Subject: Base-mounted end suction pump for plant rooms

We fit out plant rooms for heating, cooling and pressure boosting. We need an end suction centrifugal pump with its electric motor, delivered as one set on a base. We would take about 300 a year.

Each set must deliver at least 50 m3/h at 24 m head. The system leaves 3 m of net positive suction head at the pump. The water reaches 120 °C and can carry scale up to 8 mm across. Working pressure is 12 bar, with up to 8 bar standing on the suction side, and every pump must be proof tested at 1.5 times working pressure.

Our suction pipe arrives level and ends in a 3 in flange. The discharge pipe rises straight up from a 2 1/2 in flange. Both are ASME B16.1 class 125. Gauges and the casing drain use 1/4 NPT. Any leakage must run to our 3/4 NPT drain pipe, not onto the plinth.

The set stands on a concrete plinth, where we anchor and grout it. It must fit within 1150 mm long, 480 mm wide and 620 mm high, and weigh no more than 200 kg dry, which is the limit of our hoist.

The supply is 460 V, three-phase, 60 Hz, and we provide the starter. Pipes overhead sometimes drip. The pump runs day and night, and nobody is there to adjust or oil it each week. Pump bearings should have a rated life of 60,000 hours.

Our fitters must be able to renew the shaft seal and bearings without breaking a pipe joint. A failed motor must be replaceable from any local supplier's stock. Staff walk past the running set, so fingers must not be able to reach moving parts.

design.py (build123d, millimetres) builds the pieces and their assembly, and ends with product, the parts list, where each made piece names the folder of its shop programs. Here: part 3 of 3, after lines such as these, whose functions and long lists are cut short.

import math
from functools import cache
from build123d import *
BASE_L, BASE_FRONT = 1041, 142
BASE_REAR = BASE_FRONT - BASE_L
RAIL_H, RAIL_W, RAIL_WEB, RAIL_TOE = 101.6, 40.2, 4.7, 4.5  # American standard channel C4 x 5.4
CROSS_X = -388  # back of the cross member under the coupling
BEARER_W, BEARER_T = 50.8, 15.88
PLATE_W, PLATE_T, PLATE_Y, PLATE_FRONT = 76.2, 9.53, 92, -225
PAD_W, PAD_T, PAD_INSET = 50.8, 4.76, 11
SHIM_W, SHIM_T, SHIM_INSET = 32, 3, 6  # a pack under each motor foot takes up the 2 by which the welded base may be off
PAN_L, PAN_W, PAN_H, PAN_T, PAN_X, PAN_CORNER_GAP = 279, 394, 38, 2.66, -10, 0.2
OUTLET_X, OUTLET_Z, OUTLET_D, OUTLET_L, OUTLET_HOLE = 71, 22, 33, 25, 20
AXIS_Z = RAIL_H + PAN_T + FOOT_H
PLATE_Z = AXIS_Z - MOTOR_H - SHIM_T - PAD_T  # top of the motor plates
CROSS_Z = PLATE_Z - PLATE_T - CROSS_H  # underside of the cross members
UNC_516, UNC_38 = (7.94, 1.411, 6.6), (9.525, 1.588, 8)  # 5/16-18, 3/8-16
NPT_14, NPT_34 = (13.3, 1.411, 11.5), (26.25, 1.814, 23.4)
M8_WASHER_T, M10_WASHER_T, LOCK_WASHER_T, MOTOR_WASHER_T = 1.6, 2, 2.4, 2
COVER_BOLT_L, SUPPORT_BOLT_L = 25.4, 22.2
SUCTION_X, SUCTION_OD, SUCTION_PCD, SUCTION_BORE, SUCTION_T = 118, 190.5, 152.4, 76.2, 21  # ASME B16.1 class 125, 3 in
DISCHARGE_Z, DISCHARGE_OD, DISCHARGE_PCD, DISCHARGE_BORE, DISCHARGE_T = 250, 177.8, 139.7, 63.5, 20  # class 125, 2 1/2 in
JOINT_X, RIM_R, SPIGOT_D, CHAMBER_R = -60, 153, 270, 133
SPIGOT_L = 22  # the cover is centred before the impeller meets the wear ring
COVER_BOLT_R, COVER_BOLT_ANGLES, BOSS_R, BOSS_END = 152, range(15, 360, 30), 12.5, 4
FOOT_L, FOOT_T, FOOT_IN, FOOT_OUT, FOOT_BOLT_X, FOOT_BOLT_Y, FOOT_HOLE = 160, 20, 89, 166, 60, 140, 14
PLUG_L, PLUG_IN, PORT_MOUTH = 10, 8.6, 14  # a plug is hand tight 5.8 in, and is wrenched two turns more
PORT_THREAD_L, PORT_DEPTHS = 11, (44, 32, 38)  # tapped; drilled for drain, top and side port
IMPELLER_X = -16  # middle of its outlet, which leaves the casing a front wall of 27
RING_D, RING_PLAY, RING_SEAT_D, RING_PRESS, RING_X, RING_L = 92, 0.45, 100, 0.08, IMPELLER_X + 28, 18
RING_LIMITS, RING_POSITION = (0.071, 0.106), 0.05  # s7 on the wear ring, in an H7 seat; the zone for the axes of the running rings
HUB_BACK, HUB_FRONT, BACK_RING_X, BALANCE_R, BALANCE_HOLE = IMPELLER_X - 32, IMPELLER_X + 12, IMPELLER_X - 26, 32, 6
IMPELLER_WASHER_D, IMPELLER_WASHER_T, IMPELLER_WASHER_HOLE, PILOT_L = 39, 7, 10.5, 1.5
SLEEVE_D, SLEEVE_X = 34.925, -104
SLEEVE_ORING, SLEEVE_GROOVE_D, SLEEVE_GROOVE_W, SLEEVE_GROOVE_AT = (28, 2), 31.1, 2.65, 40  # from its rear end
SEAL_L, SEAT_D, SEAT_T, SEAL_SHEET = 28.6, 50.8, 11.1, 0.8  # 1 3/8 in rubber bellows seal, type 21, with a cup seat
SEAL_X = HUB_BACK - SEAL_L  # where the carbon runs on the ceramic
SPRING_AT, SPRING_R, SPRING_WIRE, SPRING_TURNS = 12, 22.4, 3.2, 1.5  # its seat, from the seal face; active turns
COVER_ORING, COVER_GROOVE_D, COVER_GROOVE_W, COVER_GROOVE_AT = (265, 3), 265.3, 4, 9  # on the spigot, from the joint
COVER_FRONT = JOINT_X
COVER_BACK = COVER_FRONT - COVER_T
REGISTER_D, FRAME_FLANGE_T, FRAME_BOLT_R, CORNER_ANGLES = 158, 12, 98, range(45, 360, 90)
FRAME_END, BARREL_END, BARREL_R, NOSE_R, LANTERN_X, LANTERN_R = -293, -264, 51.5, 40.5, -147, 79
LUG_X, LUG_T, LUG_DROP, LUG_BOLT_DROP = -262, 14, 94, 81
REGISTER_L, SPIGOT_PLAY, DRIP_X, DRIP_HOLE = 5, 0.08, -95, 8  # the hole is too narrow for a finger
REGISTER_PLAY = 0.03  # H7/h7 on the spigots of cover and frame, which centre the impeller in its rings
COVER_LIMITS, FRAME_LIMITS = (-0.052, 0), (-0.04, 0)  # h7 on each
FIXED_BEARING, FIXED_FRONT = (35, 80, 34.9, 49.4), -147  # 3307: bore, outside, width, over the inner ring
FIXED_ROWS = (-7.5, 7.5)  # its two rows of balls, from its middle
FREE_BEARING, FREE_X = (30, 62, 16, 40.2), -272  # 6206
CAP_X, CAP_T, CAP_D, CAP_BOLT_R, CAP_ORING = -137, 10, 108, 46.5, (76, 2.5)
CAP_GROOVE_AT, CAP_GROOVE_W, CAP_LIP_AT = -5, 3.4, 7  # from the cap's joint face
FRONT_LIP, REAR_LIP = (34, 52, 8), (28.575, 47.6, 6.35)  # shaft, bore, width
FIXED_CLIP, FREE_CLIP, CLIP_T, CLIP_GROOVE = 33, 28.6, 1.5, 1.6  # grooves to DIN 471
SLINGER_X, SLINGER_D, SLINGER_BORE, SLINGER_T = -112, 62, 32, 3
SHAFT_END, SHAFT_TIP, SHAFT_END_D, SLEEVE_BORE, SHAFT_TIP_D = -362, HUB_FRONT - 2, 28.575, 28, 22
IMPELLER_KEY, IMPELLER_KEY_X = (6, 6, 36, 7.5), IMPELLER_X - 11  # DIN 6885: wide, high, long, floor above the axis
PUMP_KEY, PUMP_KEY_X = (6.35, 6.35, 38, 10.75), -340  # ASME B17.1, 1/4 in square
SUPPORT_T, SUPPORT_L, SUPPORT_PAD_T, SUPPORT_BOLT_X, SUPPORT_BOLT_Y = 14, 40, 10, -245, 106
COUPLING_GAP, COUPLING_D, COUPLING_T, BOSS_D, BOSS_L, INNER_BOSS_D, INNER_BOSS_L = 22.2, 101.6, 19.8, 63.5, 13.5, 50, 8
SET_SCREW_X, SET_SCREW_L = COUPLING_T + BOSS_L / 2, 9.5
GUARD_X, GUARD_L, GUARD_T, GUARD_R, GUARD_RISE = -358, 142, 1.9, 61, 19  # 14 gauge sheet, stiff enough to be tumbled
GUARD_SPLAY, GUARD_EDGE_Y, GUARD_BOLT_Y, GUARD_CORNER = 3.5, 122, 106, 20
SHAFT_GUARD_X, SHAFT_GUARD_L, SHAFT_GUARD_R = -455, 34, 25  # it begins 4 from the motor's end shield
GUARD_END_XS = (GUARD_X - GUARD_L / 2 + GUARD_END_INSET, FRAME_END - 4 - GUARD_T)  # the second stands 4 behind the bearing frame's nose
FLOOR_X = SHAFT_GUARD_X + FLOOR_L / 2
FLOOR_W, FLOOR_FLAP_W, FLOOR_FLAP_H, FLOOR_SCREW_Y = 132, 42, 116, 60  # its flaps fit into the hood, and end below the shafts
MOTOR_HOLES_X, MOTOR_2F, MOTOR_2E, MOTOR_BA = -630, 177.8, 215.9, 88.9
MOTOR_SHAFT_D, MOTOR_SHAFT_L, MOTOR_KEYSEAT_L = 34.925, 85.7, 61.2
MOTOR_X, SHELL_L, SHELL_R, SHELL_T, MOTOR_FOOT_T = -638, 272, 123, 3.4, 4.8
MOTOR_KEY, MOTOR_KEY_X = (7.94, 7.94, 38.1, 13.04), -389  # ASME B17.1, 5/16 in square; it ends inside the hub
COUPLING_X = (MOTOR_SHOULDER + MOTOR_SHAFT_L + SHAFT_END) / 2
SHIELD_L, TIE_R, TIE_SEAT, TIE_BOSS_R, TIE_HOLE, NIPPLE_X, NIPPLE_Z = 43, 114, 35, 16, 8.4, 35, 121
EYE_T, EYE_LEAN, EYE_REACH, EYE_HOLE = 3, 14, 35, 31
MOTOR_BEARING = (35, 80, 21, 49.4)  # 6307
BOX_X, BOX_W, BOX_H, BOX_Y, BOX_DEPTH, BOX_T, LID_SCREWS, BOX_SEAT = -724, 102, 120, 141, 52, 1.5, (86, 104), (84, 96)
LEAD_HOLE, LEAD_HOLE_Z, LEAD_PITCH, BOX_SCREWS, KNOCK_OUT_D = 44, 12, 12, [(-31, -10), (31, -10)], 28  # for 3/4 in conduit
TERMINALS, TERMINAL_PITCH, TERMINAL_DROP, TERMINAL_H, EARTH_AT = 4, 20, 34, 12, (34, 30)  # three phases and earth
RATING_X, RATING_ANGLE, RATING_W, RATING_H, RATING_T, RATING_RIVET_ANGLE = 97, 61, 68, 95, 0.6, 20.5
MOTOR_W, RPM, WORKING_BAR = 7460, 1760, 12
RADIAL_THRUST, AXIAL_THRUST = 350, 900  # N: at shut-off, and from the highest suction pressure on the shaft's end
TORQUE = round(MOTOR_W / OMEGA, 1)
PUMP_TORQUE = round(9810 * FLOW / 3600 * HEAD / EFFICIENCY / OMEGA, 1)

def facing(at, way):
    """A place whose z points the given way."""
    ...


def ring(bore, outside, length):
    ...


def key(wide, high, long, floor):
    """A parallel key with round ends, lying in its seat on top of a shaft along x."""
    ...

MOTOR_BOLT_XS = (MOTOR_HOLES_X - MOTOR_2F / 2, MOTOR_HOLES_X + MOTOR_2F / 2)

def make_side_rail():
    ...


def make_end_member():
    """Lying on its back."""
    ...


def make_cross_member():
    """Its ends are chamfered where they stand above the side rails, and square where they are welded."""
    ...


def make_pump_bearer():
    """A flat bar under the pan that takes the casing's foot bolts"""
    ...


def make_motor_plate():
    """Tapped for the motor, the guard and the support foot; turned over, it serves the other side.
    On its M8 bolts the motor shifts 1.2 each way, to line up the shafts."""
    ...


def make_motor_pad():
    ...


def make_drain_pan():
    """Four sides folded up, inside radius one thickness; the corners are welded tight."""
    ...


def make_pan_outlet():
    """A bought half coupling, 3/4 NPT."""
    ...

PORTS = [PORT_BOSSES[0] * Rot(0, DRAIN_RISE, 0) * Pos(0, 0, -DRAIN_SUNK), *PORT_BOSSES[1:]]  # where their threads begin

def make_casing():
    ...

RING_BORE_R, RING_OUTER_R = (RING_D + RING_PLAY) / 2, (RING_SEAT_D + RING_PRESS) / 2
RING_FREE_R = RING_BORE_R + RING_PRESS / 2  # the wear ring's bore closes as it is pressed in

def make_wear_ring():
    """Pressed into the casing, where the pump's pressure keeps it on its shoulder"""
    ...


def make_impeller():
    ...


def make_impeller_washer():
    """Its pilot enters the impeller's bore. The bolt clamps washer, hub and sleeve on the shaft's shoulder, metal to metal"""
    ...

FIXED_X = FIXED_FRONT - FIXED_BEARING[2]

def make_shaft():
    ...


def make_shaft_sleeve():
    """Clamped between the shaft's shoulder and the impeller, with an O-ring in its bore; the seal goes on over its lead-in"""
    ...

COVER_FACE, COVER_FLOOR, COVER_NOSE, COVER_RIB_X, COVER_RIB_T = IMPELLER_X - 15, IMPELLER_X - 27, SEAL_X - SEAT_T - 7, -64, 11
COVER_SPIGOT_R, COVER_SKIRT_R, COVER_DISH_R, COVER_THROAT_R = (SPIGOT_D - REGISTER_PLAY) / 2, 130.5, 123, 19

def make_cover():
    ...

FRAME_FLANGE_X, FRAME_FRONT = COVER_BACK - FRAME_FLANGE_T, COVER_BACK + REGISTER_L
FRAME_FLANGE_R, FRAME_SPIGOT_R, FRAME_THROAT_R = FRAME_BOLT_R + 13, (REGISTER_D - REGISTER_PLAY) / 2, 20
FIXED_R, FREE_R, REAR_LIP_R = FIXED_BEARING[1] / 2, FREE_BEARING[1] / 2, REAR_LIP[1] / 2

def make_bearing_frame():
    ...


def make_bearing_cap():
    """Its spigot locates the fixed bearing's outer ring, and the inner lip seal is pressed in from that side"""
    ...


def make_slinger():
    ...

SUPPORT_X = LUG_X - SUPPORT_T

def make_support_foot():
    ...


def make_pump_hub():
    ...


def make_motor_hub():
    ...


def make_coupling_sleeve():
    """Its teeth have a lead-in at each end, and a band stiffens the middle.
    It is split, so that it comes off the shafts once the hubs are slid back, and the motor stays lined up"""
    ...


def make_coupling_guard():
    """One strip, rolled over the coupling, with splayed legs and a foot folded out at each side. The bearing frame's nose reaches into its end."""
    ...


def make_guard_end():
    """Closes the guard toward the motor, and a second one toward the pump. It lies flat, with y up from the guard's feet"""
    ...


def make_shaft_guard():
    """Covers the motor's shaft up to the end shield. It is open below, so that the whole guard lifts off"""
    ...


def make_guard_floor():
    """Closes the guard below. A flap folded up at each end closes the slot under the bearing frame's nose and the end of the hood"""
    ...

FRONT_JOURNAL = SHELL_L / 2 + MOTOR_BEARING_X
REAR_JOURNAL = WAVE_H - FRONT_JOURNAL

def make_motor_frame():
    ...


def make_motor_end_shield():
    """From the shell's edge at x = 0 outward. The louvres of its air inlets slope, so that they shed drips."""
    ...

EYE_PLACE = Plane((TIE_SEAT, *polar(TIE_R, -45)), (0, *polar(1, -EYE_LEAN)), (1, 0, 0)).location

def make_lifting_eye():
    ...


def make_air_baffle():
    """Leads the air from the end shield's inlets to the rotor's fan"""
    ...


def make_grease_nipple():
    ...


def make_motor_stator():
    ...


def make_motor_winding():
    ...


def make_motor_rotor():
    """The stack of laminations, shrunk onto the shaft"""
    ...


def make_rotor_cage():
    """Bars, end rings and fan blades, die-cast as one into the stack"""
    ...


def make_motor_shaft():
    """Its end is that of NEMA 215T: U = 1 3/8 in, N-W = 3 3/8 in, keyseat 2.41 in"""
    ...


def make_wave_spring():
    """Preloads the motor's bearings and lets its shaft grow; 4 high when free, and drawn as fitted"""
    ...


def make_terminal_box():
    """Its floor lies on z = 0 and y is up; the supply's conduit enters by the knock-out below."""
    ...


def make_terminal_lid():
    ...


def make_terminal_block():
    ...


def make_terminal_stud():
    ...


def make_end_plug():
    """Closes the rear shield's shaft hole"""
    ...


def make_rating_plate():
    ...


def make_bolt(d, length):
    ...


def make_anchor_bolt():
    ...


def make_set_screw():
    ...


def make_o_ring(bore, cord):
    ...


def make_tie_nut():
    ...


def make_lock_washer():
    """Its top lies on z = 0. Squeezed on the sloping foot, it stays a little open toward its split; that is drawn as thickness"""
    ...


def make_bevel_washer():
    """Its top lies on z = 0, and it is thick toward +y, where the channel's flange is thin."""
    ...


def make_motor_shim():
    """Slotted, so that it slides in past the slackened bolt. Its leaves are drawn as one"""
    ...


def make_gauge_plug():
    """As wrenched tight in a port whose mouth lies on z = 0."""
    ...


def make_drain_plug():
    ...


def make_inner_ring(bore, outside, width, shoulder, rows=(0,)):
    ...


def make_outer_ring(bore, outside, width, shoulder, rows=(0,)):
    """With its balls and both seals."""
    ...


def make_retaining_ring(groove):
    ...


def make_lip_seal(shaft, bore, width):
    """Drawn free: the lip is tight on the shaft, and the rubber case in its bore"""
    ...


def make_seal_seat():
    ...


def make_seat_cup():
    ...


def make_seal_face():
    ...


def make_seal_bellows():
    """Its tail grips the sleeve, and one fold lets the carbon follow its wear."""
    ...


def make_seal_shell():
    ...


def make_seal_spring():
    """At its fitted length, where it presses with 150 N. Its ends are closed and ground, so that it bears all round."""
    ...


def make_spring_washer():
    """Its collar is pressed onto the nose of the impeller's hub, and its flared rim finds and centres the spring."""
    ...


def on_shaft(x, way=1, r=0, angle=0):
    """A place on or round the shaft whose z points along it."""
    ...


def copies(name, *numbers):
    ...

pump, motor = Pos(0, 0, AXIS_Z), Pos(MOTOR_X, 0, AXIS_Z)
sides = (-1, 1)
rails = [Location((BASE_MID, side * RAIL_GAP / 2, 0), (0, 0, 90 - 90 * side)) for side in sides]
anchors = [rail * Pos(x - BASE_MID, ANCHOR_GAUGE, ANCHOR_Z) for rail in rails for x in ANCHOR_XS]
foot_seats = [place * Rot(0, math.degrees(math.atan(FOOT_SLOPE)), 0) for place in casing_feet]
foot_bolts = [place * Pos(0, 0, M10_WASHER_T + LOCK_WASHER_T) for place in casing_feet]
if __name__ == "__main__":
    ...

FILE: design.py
    motor_feet = [Location((x, side * MOTOR_2E / 2, PLATE_Z), (0, 0, turn)) for side, turns in ((-1, (180, 270)), (1, (90, 0))) for x, turn in zip(MOTOR_BOLT_XS, turns)]
    support_feet = [Pos(SUPPORT_BOLT_X, side * SUPPORT_BOLT_Y, PLATE_Z + SUPPORT_PAD_T) for side in sides]
    guard_feet = [Pos(GUARD_X, side * GUARD_BOLT_Y, PLATE_Z + GUARD_T) for side in sides]
    pump_hub, motor_hub = on_shaft(COUPLING_X + COUPLING_GAP / 2), on_shaft(COUPLING_X - COUPLING_GAP / 2, -1)
    set_screws = [hub * Rot(0, 0, turn) * facing((tip + SET_SCREW_L, 0, SET_SCREW_X), (1, 0, 0))
                  for hub, d, (_, high, _, floor) in ((pump_hub, SHAFT_END_D, PUMP_KEY), (motor_hub, MOTOR_SHAFT_D, MOTOR_KEY))
                  for turn, tip in ((0, floor + high), (90, d / 2 - 0.01))]
    shields = [motor * Rot(0, 0, turn) * Pos(SHELL_L / 2, 0, 0) for turn in (0, 180)]
    tie_x = SHELL_L / 2 + TIE_SEAT
    motor_bearings = [on_shaft(MOTOR_X + FRONT_JOURNAL), on_shaft(MOTOR_X + REAR_JOURNAL, -1)]
    box = facing((BOX_X, -BOX_Y, AXIS_Z), (0, -1, 0))
    terminals = [box * Pos(0, -TERMINAL_DROP, BOX_T + TERMINAL_H) * place for place in GridLocations(TERMINAL_PITCH, 0, TERMINALS, 1)]
    *phase_lugs, earth_lug = [list((place * Pos(0, 2, 9.5)).position) for place in terminals]
    seal = on_shaft(SEAL_X)

    side_rail, cross_member, pump_bearer, motor_plate, motor_pad = make_side_rail(), make_cross_member(), make_pump_bearer(), make_motor_plate(), make_motor_pad()
    end_shield, air_baffle, lifting_eye, motor_shim = make_motor_end_shield(), make_air_baffle(), make_lifting_eye(), make_motor_shim()
    grease_nipple, tie_nut, stud, guard_end = make_grease_nipple(), make_tie_nut(), make_terminal_stud(), make_guard_end()
    bevel_washer, lock_washer, gauge_plug, set_screw = make_bevel_washer(), make_lock_washer(), make_gauge_plug(), make_set_screw()
    wide_washer, motor_washer, m8_washer = ring(11.1, 25.4, M10_WASHER_T), ring(8.9, 18.8, MOTOR_WASHER_T), ring(8.4, 16, M8_WASHER_T)
    inner_6307, outer_6307 = make_inner_ring(*MOTOR_BEARING), make_outer_ring(*MOTOR_BEARING)

    assembly = Compound(children=[
        *[place * side_rail for place in rails],  # Side rail
        Plane((BASE_FRONT, 0, RAIL_H / 2), (0, 1, 0), (-1, 0, 0)).location * make_end_member(),  # End member-1
        Location((BASE_REAR, 0, CROSS_Z), (0, 0, -90)) * cross_member,  # Cross member-1
        Location((CROSS_X, 0, CROSS_Z), (0, 0, 90)) * cross_member,  # Cross member-2
        *[Pos(end * FOOT_BOLT_X, 0, RAIL_H - BEARER_T / 2) * pump_bearer for end in sides],  # Pump bearer
        *[Location((BASE_REAR, side * PLATE_Y, PLATE_Z - PLATE_T / 2), (90 - 90 * side, 0, 0)) * motor_plate for side in sides],  # Motor plate
        *[place * motor_pad for place in motor_feet],  # Motor pad
        Pos(PAN_X, 0, RAIL_H) * make_drain_pan(),  # Drain pan-1
        facing((OUTLET_X, PAN_W / 2, RAIL_H + OUTLET_Z), (0, 1, 0)) * make_pan_outlet(),  # Pan outlet-1
        *[place * bevel_washer for place in anchors],  # Bevel washer
        *[place * make_anchor_bolt() for place in anchors],  # Anchor bolt
        pump * make_casing(),  # Casing-1
        on_shaft(RING_X) * make_wear_ring(),  # Wear ring-1
        pump * PORTS[0] * make_drain_plug(),  # Drain plug-1
        *[pump * port * gauge_plug for port in PORTS[1:]],  # Gauge plug
        *[place * wide_washer for place in foot_seats + support_feet],  # Wide washer
        *[place * lock_washer for place in foot_bolts],  # Lock washer
        *[place * make_bolt(10, 40) for place in foot_bolts],  # Casing foot bolt
        on_shaft(COVER_FRONT + COVER_GROOVE_AT) * make_o_ring(*COVER_ORING),  # Cover O-ring-1
        pump * make_cover(),  # Cover-1
        *[on_shaft(COVER_BACK, -1, COVER_BOLT_R, angle) * make_bolt(UNC_38[0], COVER_BOLT_L) for angle in COVER_BOLT_ANGLES],  # Cover bolt
        pump * make_impeller(),  # Impeller-1
        pump * Pos(IMPELLER_KEY_X, 0, 0) * key(*IMPELLER_KEY),  # Impeller key-1
        on_shaft(HUB_FRONT) * make_impeller_washer(),  # Impeller washer-1
        on_shaft(HUB_FRONT + IMPELLER_WASHER_T) * make_bolt(10, 25),  # Impeller bolt-1
        on_shaft(SLEEVE_X + SLEEVE_GROOVE_AT) * make_o_ring(*SLEEVE_ORING),  # Sleeve O-ring-1
        on_shaft(SLEEVE_X) * make_shaft_sleeve(),  # Shaft sleeve-1
        seal * make_seat_cup(),  # Seat cup-1
        seal * make_seal_seat(),  # Seal seat-1
        seal * make_seal_face(),  # Seal face-1
        seal * make_seal_bellows(),  # Seal bellows-1
        seal * make_seal_shell(),  # Seal shell-1
        seal * Pos(0, 0, SPRING_AT) * make_seal_spring(),  # Seal spring-1
        on_shaft(HUB_BACK) * make_spring_washer(),  # Spring holder-1
        pump * make_bearing_frame(),  # Bearing frame-1
        *[on_shaft(FRAME_FLANGE_X, -1, FRAME_BOLT_R, angle) * make_bolt(10, 30) for angle in CORNER_ANGLES],  # Frame bolt
        pump * make_shaft(),  # Shaft-1
        on_shaft(FIXED_X) * make_inner_ring(*FIXED_BEARING, FIXED_ROWS),  # Fixed bearing inner-1
        on_shaft(FIXED_X) * make_outer_ring(*FIXED_BEARING, FIXED_ROWS),  # Fixed bearing outer-1
        on_shaft(FREE_X) * make_inner_ring(*FREE_BEARING),  # Free bearing inner-1
        on_shaft(FREE_X) * make_outer_ring(*FREE_BEARING),  # Free bearing outer-1
        on_shaft(FIXED_FRONT) * make_retaining_ring(FIXED_CLIP),  # Retaining ring 35-1
        on_shaft(FREE_X, -1) * make_retaining_ring(FREE_CLIP),  # Retaining ring 30-1
        on_shaft(CAP_X) * make_bearing_cap(),  # Bearing cap-1
        on_shaft(CAP_X + CAP_GROOVE_AT) * make_o_ring(*CAP_ORING),  # Cap O-ring-1
        *[on_shaft(CAP_X + CAP_T, 1, CAP_BOLT_R, angle) * make_bolt(6, 20) for angle in CORNER_ANGLES],  # Cap bolt
        on_shaft(CAP_X + CAP_LIP_AT - FRONT_LIP[2]) * make_lip_seal(*FRONT_LIP),  # Inner lip seal-1
        on_shaft(FRAME_END + REAR_LIP[2], -1) * make_lip_seal(*REAR_LIP),  # Outer lip seal-1
        on_shaft(SLINGER_X) * make_slinger(),  # Slinger-1
        Plane((SUPPORT_X, 0, PLATE_Z), (0, 1, 0), (1, 0, 0)).location * make_support_foot(),  # Support foot-1
        on_shaft(SUPPORT_X, -1, LUG_BOLT_DROP, 180) * m8_washer,  # Washer M8-1
        on_shaft(SUPPORT_X - M8_WASHER_T, -1, LUG_BOLT_DROP, 180) * make_bolt(8, 25),  # Lug bolt-1
        *[place * Pos(0, 0, M10_WASHER_T) * make_bolt(UNC_38[0], SUPPORT_BOLT_L) for place in support_feet],  # Support bolt
        pump * Pos(PUMP_KEY_X, 0, 0) * key(*PUMP_KEY),  # Pump key-1
        pump_hub * make_pump_hub(),  # Pump hub-1
        on_shaft(COUPLING_X) * make_coupling_sleeve(),  # Coupling sleeve-1
        motor_hub * make_motor_hub(),  # Motor hub-1
        pump * Pos(MOTOR_KEY_X, 0, 0) * key(*MOTOR_KEY),  # Motor key-1
        *[place * set_screw for place in set_screws],  # Set screw
        Pos(FLOOR_X, 0, PLATE_Z) * make_guard_floor(),  # Guard floor-1
        *[Pos(FLOOR_X, side * FLOOR_SCREW_Y, PLATE_Z + GUARD_T) * make_bolt(6, 12) for side in sides],  # Floor screw
        *[Plane((x, 0, PLATE_Z), (0, 1, 0), (1, 0, 0)).location * guard_end for x in GUARD_END_XS],  # Guard end
        Pos(SHAFT_GUARD_X, 0, PLATE_Z) * make_shaft_guard(),  # Shaft guard-1
        Pos(GUARD_X, 0, PLATE_Z) * make_coupling_guard(),  # Coupling guard-1
        *[place * m8_washer for place in guard_feet],  # Washer M8
        *[place * Pos(0, 0, M8_WASHER_T) * make_bolt(8, 12) for place in guard_feet],  # Guard bolt
        motor * make_motor_frame(),  # Motor frame-1
        motor * make_motor_stator(),  # Motor stator-1
        motor * make_motor_winding(),  # Motor winding-1
        motor * make_motor_rotor(),  # Motor rotor-1
        motor * make_rotor_cage(),  # Rotor cage-1
        motor * make_motor_shaft(),  # Motor shaft-1
        *[place * inner_6307 for place in motor_bearings],  # Motor bearing inner
        *[place * outer_6307 for place in motor_bearings],  # Motor bearing outer
        motor_bearings[1] * Pos(0, 0, MOTOR_BEARING[2]) * make_wave_spring(),  # Wave spring-1
        *[place * end_shield for place in shields],  # Motor end shield
        *[place * air_baffle for place in shields],  # Air baffle
        *[place * EYE_PLACE * lifting_eye for place in shields],  # Lifting eye
        *[place * Pos(NIPPLE_X, 0, NIPPLE_Z) * grease_nipple for place in shields],  # Grease nipple
        *[on_shaft(MOTOR_X + tie_x + EYE_T * (angle == 315), 1, TIE_R, angle) * make_bolt(8, 2 * tie_x + 9) for angle in CORNER_ANGLES],  # Tie bolt
        *[on_shaft(MOTOR_X - tie_x - EYE_T * (angle == 45), -1, TIE_R, angle) * tie_nut for angle in CORNER_ANGLES],  # Tie nut
        on_shaft(MOTOR_X - SHELL_L / 2 - SHIELD_L, -1) * make_end_plug(),  # Motor end plug-1
        motor * Location((RATING_X, 0, 0), (RATING_ANGLE, 0, 0)) * make_rating_plate(),  # Rating plate-1
        box * make_terminal_box(),  # Terminal box-1
        *[box * Pos(*at, BOX_T) * make_bolt(6, 10) for at in BOX_SCREWS],  # Box screw
        box * Pos(0, -TERMINAL_DROP, BOX_T) * make_terminal_block(),  # Terminal block-1
        *[place * stud for place in terminals],  # Terminal stud
        box * Pos(*EARTH_AT, BOX_T) * stud,  # Earth stud-1
        box * Pos(0, 0, BOX_DEPTH) * make_terminal_lid(),  # Terminal lid-1
        *[box * Pos(0, 0, BOX_DEPTH + BOX_T) * place * make_bolt(4, 10) for place in GridLocations(*LID_SCREWS, 2, 2)],  # Lid screw
        *[place * Pos(0, 0, PAD_T) * motor_shim for place in motor_feet],  # Motor shim
        *[place * Pos(0, 0, PAD_T + SHIM_T + MOTOR_FOOT_T) * motor_washer for place in motor_feet],  # Motor washer
        *[place * Pos(0, 0, PAD_T + SHIM_T + MOTOR_FOOT_T + MOTOR_WASHER_T) * make_bolt(8, 25) for place in motor_feet],  # Motor bolt
    ])

    GREEN = "#5fae86 paint"
    MOTOR = "induction motor 10 hp (7460 W) 1760 rpm, 230/460 V three-phase 60 Hz, NEMA 215T, open drip-proof"
    SEAL_HEAD = "mechanical seal head 1 3/8 in, carbon face, EPDM bellows, stainless spring of free length 38"
    SEAL_SEAT = "mechanical seal seat 1 3/8 in, ceramic in an EPDM cup"
    UP, DOWN, FRONT, REAR, FAR = [0, 0, 1], [0, 0, -1], [1, 0, 0], [-1, 0, 0], [0, 1, 0]
    FOUR, EIGHT, TWELVE = range(1, 5), range(1, 9), range(1, 13)

    def made(name, material, finish=GREEN, **more):
        return {name: {"folder": name.lower().replace(" ", "_"), "material": material, "finish": finish, **more}}

    def of_motor(name, material, grams, finish=GREEN):
        return {name: {"bought": MOTOR, "material": material, "grams": grams, "finish": finish}}

    def inch_bolt(inches, length, grams):
        return {"bought": f"hexagon bolt 3/8-16 UNC x {inches} in, ASME B18.2.1, grade 5", "material": "bolt steel 23MnB4", "finish": GREEN, "grams": grams,
                "threads": [thread(UNC_38, True, (0, 0, 0), (0, 0, -length))]}

    def sealed_bearing(name, kind, number, inner_grams, outer_grams):
        bought = f"{kind} ball bearing {number}-2RS, sealed and greased for life"
        return {f"{name} {part}": {"bought": bought, "material": "bearing steel 100Cr6", "finish": "steel", "grams": grams}
                for part, grams in (("inner", inner_grams), ("outer", outer_grams))}

    def thread(size, male, start, end):
        return {"male": male, "d": size[0], "pitch": size[1], "from": list(start), "to": list(end)}

    def coupling_flange(inches, bore, grams):
        return {"bought": f"sleeve coupling flange 6S, bored {inches} in, with keyway", "material": "cast iron", "finish": "dark grey paint", "grams": grams,
                "threads": [thread(UNC_516, False, *[(x * d / 2, y * d / 2, SET_SCREW_X) for d in (BOSS_D, bore)]) for x, y in ((1, 0), (0, 1))]}

    def fit(x, r, size, **more):
        return {"at": [x, 0, r], "size": size, **more}

    def band(limits, drawn):
        """ISO 286 limits, counted from a size that is drawn so far over the nominal one."""
        return [round(limit - drawn, 3) for limit in limits]

    def put(names, way, travel):
        return {"put": [names] if isinstance(names, str) else names, "from": way, "travel": travel}

    plug_thread = [thread(NPT_14, True, (0, 0, PLUG_L - PLUG_IN), (0, 0, -PLUG_IN))]
    port_threads = [thread(NPT_14, False, port.position, (port * Pos(0, 0, -PORT_THREAD_L)).position) for port in PORTS]
    motor_copies = ["Motor frame-1", "Motor stator-1", "Motor winding-1", "Motor rotor-1", "Rotor cage-1", "Motor shaft-1",
                    *copies("Motor bearing inner", 1, 2), *copies("Motor bearing outer", 1, 2), "Wave spring-1",
                    *copies("Motor end shield", 1, 2), *copies("Air baffle", 1, 2), *copies("Lifting eye", 1, 2), *copies("Grease nipple", 1, 2),
                    *copies("Tie bolt", *FOUR), *copies("Tie nut", *FOUR), "Motor end plug-1", "Rating plate-1", "Terminal box-1", "Terminal block-1",
                    *copies("Box screw", 1, 2), *copies("Terminal stud", *FOUR), "Earth stud-1", "Terminal lid-1", *copies("Lid screw", *FOUR)]

    product = {
        "name": "Base-mounted end suction centrifugal pump",
        "yearly": 300,
        "pieces": {
            **made("Side rail", "mild steel S235"),
            **made("End member", "mild steel S235"),
            **made("Cross member", "mild steel S235"),
            **made("Pump bearer", "mild steel S235"),
            **made("Motor plate", "mild steel S235"),
            **made("Motor pad", "mild steel S235"),
            **made("Drain pan", "mild steel S235"),
            **made("Coupling guard", "steel DC01"),
            **made("Guard end", "steel DC01"),
            **made("Shaft guard", "steel DC01"),
            **made("Guard floor", "steel DC01"),
            **made("Casing", "ductile iron", threads=port_threads),  # ASTM A536 grade 60-40-18
            **made("Cover", "cast iron"),
            **made("Bearing frame", "cast iron"),
            **made("Bearing cap", "cast iron"),
            **made("Support foot", "ductile iron"),
            **made("Impeller", "phosphor bronze", "bronze"),
            **made("Wear ring", "bronze CuSn12", "bronze"),
            **made("Shaft", "stainless steel 420", "stainless steel"),
            **made("Shaft sleeve", "stainless steel 303", "stainless steel"),
            **made("Impeller washer", "stainless steel 303", "stainless steel"),
            **made("Slinger", "rubber CR", "black rubber"),
            **of_motor("Motor frame", "mild steel S235", 7400),

            **of_motor("Motor stator", "electrical steel M400-50A", 20000, "steel"),
            **of_motor("Motor winding", "copper winding", 6500, "#3a2418 paint"),  # varnished
            **of_motor("Motor rotor", "electrical steel M400-50A", 12200, "steel"),
            **of_motor("Rotor cage", "aluminium 1350", 1650, "aluminium"),
            **of_motor("Motor shaft", "steel C45", 4600, "steel"),
            **of_motor("Wave spring", "spring steel", 5, "blackened steel"),
            **of_motor("Motor bearing inner", "bearing steel 100Cr6", 150, "steel"),
            **of_motor("Motor bearing outer", "bearing steel 100Cr6", 310, "steel"),
            **of_motor("Motor end shield", "aluminium A380", 1080),
            **of_motor("Air baffle", "nylon PA6", 80, "black plastic"),
            **of_motor("Lifting eye", "mild steel S235", 30),
            **of_motor("Grease nipple", "mild steel S235", 1.5),
            **of_motor("Tie bolt", "bolt steel 23MnB4", 145),
            **of_motor("Tie nut", "mild steel S235", 4),
            **of_motor("Motor end plug", "mild steel S235", 15),
            **of_motor("Rating plate", "aluminium 5052-H32", 10, "dark grey paint"),
            **of_motor("Terminal box", "steel DC01", 500),
            **of_motor("Box screw", "mild steel S235", 5, "zinc steel"),
            **of_motor("Terminal block", "bakelite", 25, "black plastic"),
            **of_motor("Terminal stud", "brass C360", 4, "brass"),
            **of_motor("Earth stud", "brass C360", 4, "brass"),
            **of_motor("Terminal lid", "steel DC01", 145),
            **of_motor("Lid screw", "mild steel S235", 2),
            "Seat cup": {"bought": SEAL_SEAT, "material": "rubber EPDM", "finish": "black rubber", "grams": 6},
            "Seal seat": {"bought": SEAL_SEAT, "material": "ceramic Al2O3", "finish": "white plastic", "grams": 20},
            "Seal face": {"bought": SEAL_HEAD, "material": "graphite", "finish": "black plastic", "grams": 10},
            "Seal bellows": {"bought": SEAL_HEAD, "material": "rubber EPDM", "finish": "black rubber", "grams": 7},
            "Seal shell": {"bought": SEAL_HEAD, "material": "stainless steel 304", "finish": "stainless steel", "grams": 19},
            "Seal spring": {"bought": SEAL_HEAD, "material": "stainless steel 304", "finish": "stainless steel", "grams": 25},
            "Spring holder": {"bought": "spring holder for mechanical seal 1 3/8 in", "material": "stainless steel 304", "finish": "stainless steel", "grams": 9},
            **sealed_bearing("Fixed bearing", "double-row angular contact", 3307, 220, 520),
            **sealed_bearing("Free bearing", "deep groove", 6206, 65, 135),
            "Pump hub": coupling_flange("1 1/8", SHAFT_END_D, 1100),
            "Motor hub": coupling_flange("1 3/8", MOTOR_SHAFT_D, 1000),
            "Coupling sleeve": {"bought": "split coupling sleeve 6JES, EPDM, rated 51 N m", "material": "rubber EPDM", "finish": "black rubber", "grams": 180},
            "Retaining ring 35": {"bought": "circlip DIN 471 35 x 1.5", "material": "spring steel", "finish": "blackened steel", "grams": 4, "flexible": True},
            "Retaining ring 30": {"bought": "circlip DIN 471 30 x 1.5", "material": "spring steel", "finish": "blackened steel", "grams": 3, "flexible": True},
            "Inner lip seal": {"bought": "radial shaft seal 34 x 52 x 8 NBR, packed with grease", "material": "rubber NBR", "finish": "black rubber", "grams": 18},
            "Outer lip seal": {"bought": "radial shaft seal 1.125 x 1.874 x 0.25 in NBR, packed with grease", "material": "rubber NBR", "finish": "black rubber", "grams": 14},
            "Cover O-ring": {"bought": "ORING 265x3", "material": "rubber EPDM"},
            "Sleeve O-ring": {"bought": "ORING 28x2", "material": "rubber EPDM"},
            "Cap O-ring": {"bought": "ORING 76x2.5", "material": "rubber NBR"},
            "Impeller key": {"bought": "parallel key DIN 6885 A 6 x 6 x 36, stainless", "material": "stainless steel 316", "finish": "stainless steel", "grams": 10},
            "Pump key": {"bought": "square key 1/4 x 1 1/2 in", "material": "steel C45", "finish": "steel", "grams": 12},
            "Motor key": {"bought": "square key 5/16 x 1 1/2 in", "material": "steel C45", "finish": "steel", "grams": 18},
            "Pan outlet": {"bought": "steel half coupling 3/4 NPT, ASTM A865", "material": "mild steel S235", "finish": GREEN, "grams": 75,
                           "threads": [thread(NPT_34, False, (0, 0, OUTLET_L), (0, 0, 0))]},
            "Drain plug": {"bought": "pipe plug 1/4 NPT, hexagon socket", "material": "brass C360", "finish": GREEN, "grams": 11, "threads": plug_thread},
            "Gauge plug": {"bought": "pipe plug 1/4 NPT, square head", "material": "brass C360", "finish": GREEN, "grams": 17, "threads": plug_thread},
            "Bevel washer": {"bought": "round bevel washer 3/8 in, 1 in 6", "material": "mild steel S235", "finish": GREEN, "grams": 9},
            "Motor shim": {"bought": "pack of slotted alignment shims 32 x 32 x 3, leaves 0.05 to 1", "material": "stainless steel 304", "finish": GREEN, "grams": 17},
            "Wide washer": {"bought": "flat washer 3/8 in USS", "material": "mild steel S235", "finish": GREEN, "grams": 6},
            "Lock washer": {"bought": "lock washer DIN 127 B 10", "material": "spring steel", "finish": GREEN, "grams": 3},
            "Motor washer": {"bought": "hardened washer ASME B18.22M, 8 narrow", "material": "steel C45", "finish": GREEN, "grams": 3},
            "Washer M8": {"bought": "ISO7089 M8", "finish": GREEN},
            "Anchor bolt": {"bought": "concrete screw anchor, size 10, hexagon head", "material": "bolt steel 23MnB4", "finish": GREEN, "grams": 17},
            "Casing foot bolt": {"bought": "ISO4017 M10x40", "finish": GREEN},
            "Cover bolt": inch_bolt("1", COVER_BOLT_L, 20),
            "Frame bolt": {"bought": "ISO4017 M10x30", "finish": GREEN},
            "Support bolt": inch_bolt("7/8", SUPPORT_BOLT_L, 19),
            "Motor bolt": {"bought": "ISO4017 M8x25", "finish": GREEN},
            "Impeller bolt": {"bought": "ISO4017 M10x25", "material": "stainless steel 316", "finish": "stainless steel"},
            "Lug bolt": {"bought": "ISO4017 M8x25", "finish": GREEN},
            "Guard bolt": {"bought": "ISO4017 M8x12", "finish": GREEN},
            "Floor screw": {"bought": "ISO4017 M6x12", "finish": GREEN},
            "Cap bolt": {"bought": "ISO4017 M6x20"},
            "Set screw": {"bought": "socket set screw 5/16-18 UNC x 3/8 in, cup point", "material": "alloy steel 42CrMo4", "finish": "blackened steel", "grams": 3,
                          "threads": [thread(UNC_516, True, (0, 0, 0), (0, 0, -SET_SCREW_L))]},
        },
        # The fits that keep the impeller clear of its rings, and the wear ring tight in its seat
        "tolerances": {
            "Casing": {"features": [fit(JOINT_X + SPIGOT_L / 2, SPIGOT_D / 2, "H7"), fit(RING_X + RING_L / 2, RING_SEAT_D / 2, "H7", position=RING_POSITION)]},
            "Wear ring": {"features": [{"at": [RING_OUTER_R, 0, RING_L / 2], "size": band(RING_LIMITS, RING_PRESS)},
                                       {"at": [RING_FREE_R, 0, RING_L / 2], "size": "JS7"}]},
            "Impeller": {"features": [fit(x, RING_D / 2, "js7", position=RING_POSITION) for x in (RING_X + RING_L / 2, (BACK_RING_X + COVER_FACE) / 2)]},
            "Cover": {"features": [*[fit(COVER_FRONT + COVER_GROOVE_AT + side * COVER_GROOVE_W, COVER_SPIGOT_R, band(COVER_LIMITS, -REGISTER_PLAY)) for side in sides],
                                   fit(COVER_BACK + REGISTER_L / 2, REGISTER_D / 2, "H7"), fit(BACK_RING_X, RING_BORE_R, "JS7", position=RING_POSITION)]},
            "Bearing frame": {"features": [fit(COVER_BACK + REGISTER_L / 2, FRAME_SPIGOT_R, band(FRAME_LIMITS, -REGISTER_PLAY)),
                                           fit(FIXED_FRONT, FIXED_R, "H6"), fit(FREE_X, FREE_R, "H6")]},
        },
        "bodies": {
            "frame": ["Side rail-1"],
            "rotor": ["Motor shaft-1", "Motor rotor-1", "Rotor cage-1", *copies("Motor bearing inner", 1, 2),
                      "Motor key-1", "Motor hub-1", "Coupling sleeve-1", "Pump hub-1", "Pump key-1",
                      *copies("Set screw", *FOUR), "Shaft-1", "Free bearing inner-1", "Fixed bearing inner-1", "Retaining ring 30-1", "Retaining ring 35-1", "Slinger-1",
                      "Shaft sleeve-1", "Seal face-1", "Seal bellows-1", "Seal shell-1", "Seal spring-1", "Spring holder-1", "Sleeve O-ring-1", "Impeller key-1",
                      "Impeller-1", "Impeller washer-1", "Impeller bolt-1"],
        },
        "joins": [
            # MIG fillet welds; their beads, and those of the pan's corners, are left out
            *[[member, rail, "weld"] for rail in copies("Side rail", 1, 2)
              for member in ("End member-1", "Cross member-1", "Cross member-2", *copies("Pump bearer", 1, 2), "Drain pan-1")],
            *[[plate, member, "weld"] for plate in copies("Motor plate", 1, 2) for member in ("Cross member-1", "Cross member-2")],
            ["Pan outlet-1", "Drain pan-1", "weld"],
            *[[end, "Coupling guard-1", "weld"] for end in copies("Guard end", 1, 2)],
            ["Shaft guard-1", "Guard end-1", "weld"],
            ["Wear ring-1", "Casing-1", "press"],
            ["Fixed bearing inner-1", "Shaft-1", "press"],
            ["Free bearing inner-1", "Shaft-1", "press"],
            ["Retaining ring 35-1", "Shaft-1", "snap"],
            ["Retaining ring 30-1", "Shaft-1", "snap"],
            ["Inner lip seal-1", "Bearing cap-1", "press"],
            ["Outer lip seal-1", "Bearing frame-1", "press"],
            ["Seat cup-1", "Cover-1", "press"],
            ["Spring holder-1", "Impeller-1", "press"],
            # Both are rubber that is stretched on
            ["Seal bellows-1", "Shaft sleeve-1", "press"],
            ["Slinger-1", "Shaft-1", "press"],
        ],
        "joints": [{"name": "shaft", "type": "hinge", "on": "frame", "moves": "rotor", "at": [FIXED_X, 0, AXIS_Z], "axis": FRONT}],
        # Direct drive; the peak is the motor's starting torque
        "drives": [{"joint": "shaft", "by": ["Motor frame-1", "Motor shaft-1"], "rated": TORQUE, "peak": 2 * TORQUE, "speed": RPM * 6, "brake": False}],
        "tools": [{"on": "Impeller-1", "at": [IMPELLER_X, 0, AXIS_Z], "payload_kg": 0.8}],  # the water in the impeller
        "springs": [{"copy": "Seal spring-1", "from": ["rotor", [SEAL_X + SPRING_AT, 0, AXIS_Z]], "to": ["rotor", [HUB_BACK - SEAL_SHEET, 0, AXIS_Z]]}],
        # Supply: 460 V three-phase 60 Hz, 12.5 A, from a starter with isolator and overload relay that stands apart.
        # Its conduit enters the terminal box from below and ends on the block's four studs. The motor's three leads run from there to the winding,
        # the earth wire to the stud in the box, and a second one on to the stator's frame.
        # The six other leads of the two-voltage winding, which are spliced in pairs for 460 V, are left out
        "cables": [
            *[{"d": 4, "finish": "black rubber", "through": [
                ["frame", lug, UP],
                ["frame", [BOX_X + x, -BOX_Y + 4, AXIS_Z + LEAD_HOLE_Z - 2], FAR],
                ["frame", [BOX_X + x, -102, AXIS_Z + LEAD_HOLE_Z - 2], FAR]]} for lug, x in zip(phase_lugs, (-LEAD_PITCH, 0, LEAD_PITCH))],
            {"d": 4, "finish": "green-yellow plastic", "through": [
                ["frame", earth_lug, UP],
                ["frame", [BOX_X + EARTH_AT[0], -BOX_Y - 11, AXIS_Z + EARTH_AT[1] - 2], UP]]},
            {"d": 4, "finish": "green-yellow plastic", "through": [
                ["frame", [BOX_X + EARTH_AT[0] - 2, -BOX_Y - 11, AXIS_Z + EARTH_AT[1]], REAR],
                ["frame", [BOX_X + 6, -BOX_Y + 4, AXIS_Z + 26], FAR],
                ["frame", [BOX_X, -BOX_Y + 14, AXIS_Z + 34], UP]]},
        ],
        "order": [
            # Set screws, and the bolts of lug, support foot, motor and guard, go in with thread locker; pipe plugs with sealant
            # Each lip seal, and the room between it and its bearing, is packed with lithium grease; EPDM rings go in with soap
            # The base is welded in a jig that sets the motor plates from the rails' tops; then it is drilled and painted
            {"put": ["Side rail-1"]},
            put(["End member-1", "Cross member-1", "Cross member-2", *copies("Pump bearer", 1, 2)], FAR, 30),
            put("Side rail-2", FAR, 30),
            put(copies("Motor plate", 1, 2), UP, 30),
            {"group": "pan", "steps": [{"put": ["Drain pan-1"]}, put("Pan outlet-1", FAR, 30)]},
            put("@pan", UP, 80),
            {"group": "shaft", "steps": [
                {"put": ["Shaft-1"]},
                put(["Fixed bearing inner-1", "Fixed bearing outer-1"], FRONT, 200),
                put("Retaining ring 35-1", FRONT, 180),
                put(["Free bearing inner-1", "Free bearing outer-1"], REAR, 100),
                put("Retaining ring 30-1", REAR, 90)]},
            {"group": "cap", "steps": [{"put": ["Bearing cap-1"]}, put("Inner lip seal-1", REAR, 30), put("Cap O-ring-1", REAR, 20)]},
            {"group": "cover", "steps": [{"put": ["Cover-1"]}, put(["Seat cup-1", "Seal seat-1"], FRONT, 80), put("Cover O-ring-1", FRONT, 30)]},
            {"group": "sleeve", "steps": [{"put": ["Shaft sleeve-1"]}, put("Sleeve O-ring-1", FRONT, 20)]},
            {"group": "impeller", "steps": [{"put": ["Impeller-1"]}, put("Spring holder-1", REAR, 20)]},
            {"group": "pull-out unit", "steps": [
                {"put": ["Bearing frame-1"]},
                put("Outer lip seal-1", REAR, 20),
                put("@shaft", FRONT, 300),
                put("@cap", FRONT, 180),
                put(copies("Cap bolt", *FOUR), FRONT, 170),
                put("Slinger-1", FRONT, 140),
                put("@cover", FRONT, 110),
                put(copies("Frame bolt", *FOUR), REAR, 40),
                put("@sleeve", FRONT, 120),
                {"put": ["Impeller key-1"], "path": [[0, 0, 8], [50, 0, 0]]},
                put(["Seal face-1", "Seal bellows-1", "Seal shell-1", "Seal spring-1"], FRONT, 100),
                put("@impeller", FRONT, 60),  # shaft and key guide it before its holder meets the free spring, 22 from home
                put("Impeller washer-1", FRONT, 50),
                put("Impeller bolt-1", FRONT, 60),  # with thread locker
                put("Support foot-1", REAR, 120),
                put("Washer M8-1", REAR, 30),
                put("Lug bolt-1", REAR, 40),
                put("Pump key-1", UP, 20),
                put("Pump hub-1", REAR, 50),
                put("Set screw-1", UP, 30),
                put("Set screw-2", [0, -1, 0], 30)]},
            {"group": "pump", "steps": [
                {"put": ["Casing-1"]},
                put("Wear ring-1", REAR, 130),
                put("Drain plug-1", list(PORTS[0].z_axis.direction), 30),
                put("Gauge plug-1", FRONT, 30),
                put("Gauge plug-2", FAR, 40),
                put("@pull-out unit", REAR, 140),
                put(copies("Cover bolt", *TWELVE), REAR, 40)]},  # then each pump is tested with water at 18 bar
            put("@pump", UP, 100),  # in slings under the discharge flange and the barrel; sealant under the soles closes the pan's bolt holes
            *[{"put": copies(name, *pair), "path": [[0, 0, 60], [0, side * 100, 0]]}
              for name in ("Wide washer", "Lock washer", "Casing foot bolt") for side, pair in ((-1, (1, 2)), (1, (3, 4)))],
            put(copies("Wide washer", 5, 6), UP, 15),
            put(copies("Support bolt", 1, 2), UP, 42),
            put("Coupling sleeve-1", REAR, 30),
            put(copies("Motor pad", *FOUR), UP, 20),
            put(copies("Motor shim", *FOUR), UP, 20),
            {"group": "drive", "steps": [
                {"put": motor_copies},
                put("Motor key-1", UP, 20),
                put("Motor hub-1", FRONT, 70),
                put("Set screw-3", UP, 30),
                put("Set screw-4", FAR, 30)]},
            {"put": ["@drive"], "path": [[-40, 0, 0], [0, 0, 300]]},
            put(copies("Motor washer", *FOUR), UP, 15),
            put(copies("Motor bolt", *FOUR), UP, 28),
            {"put": ["Guard floor-1"], "path": [[0, 0, 3], [0, 200, 0]]},  # in from the side, under the shafts
            put(copies("Floor screw", 1, 2), UP, 20),
            {"group": "guard", "steps": [{"put": ["Coupling guard-1"]}, put("Guard end-1", REAR, 20), put("Guard end-2", FRONT, 20), put("Shaft guard-1", REAR, 20)]},  # stitch welded, then painted
            put("@guard", UP, 300),
            put(copies("Washer M8", 2, 3), UP, 15),
            put(copies("Guard bolt", 1, 2), UP, 20),
            put(copies("Bevel washer", *EIGHT), UP, 15),
            put(copies("Anchor bolt", *EIGHT), UP, 30),
        ],
        "show": [{"move": {"shaft": 180}, "seconds": 1.5}, {"move": {"shaft": 1800}, "seconds": 4.5, "steady": True}],
        "stands": False,
        "mounted": [*copies("Side rail", 1, 2), *copies("Anchor bolt", *EIGHT)],
        "spec": {
            "size": [BASE_L, 432, AXIS_Z + DISCHARGE_Z],
            "grams": 170000,
            "volts": 460, "watts": MOTOR_W, "ip": 22,
            # Both flanges are flat-faced class 125 iron ones, which are drilled as class 150
            "mates": [["Casing-1", "class 150 flange 3", [SUCTION_X, 0, AXIS_Z], FRONT], ["Casing-1", f"PCD {DISCHARGE_PCD}", [0, 0, AXIS_Z + DISCHARGE_Z], UP],
                      ["Pan outlet-1", "3/4 NPT"], ["Casing-1", "1/4 NPT"]],
            "loads": [{"in": "Casing-1", "bar": WORKING_BAR}, {"joint": "shaft", "newton_metres": TORQUE},
                      {"on": "Impeller-1", "newtons": RADIAL_THRUST, "way": DOWN, "at": [IMPELLER_X, 0, AXIS_Z]},
                      {"on": "Shaft-1", "newtons": AXIAL_THRUST, "way": REAR, "at": [SHAFT_TIP, 0, AXIS_Z]}],
            "work": [{"drive": "shaft", "by": "motor", "out": "shaft", "travel": 360, "newtons": 1000 * PUMP_TORQUE, "rated": 1000 * TORQUE}],
            "flows": [{"of": "water", "bar": WORKING_BAR, "in": [SUCTION_X - 5, 0, AXIS_Z], "out": [0, 0, AXIS_Z + DISCHARGE_Z - 5], "bore": 10}],
        },
    }
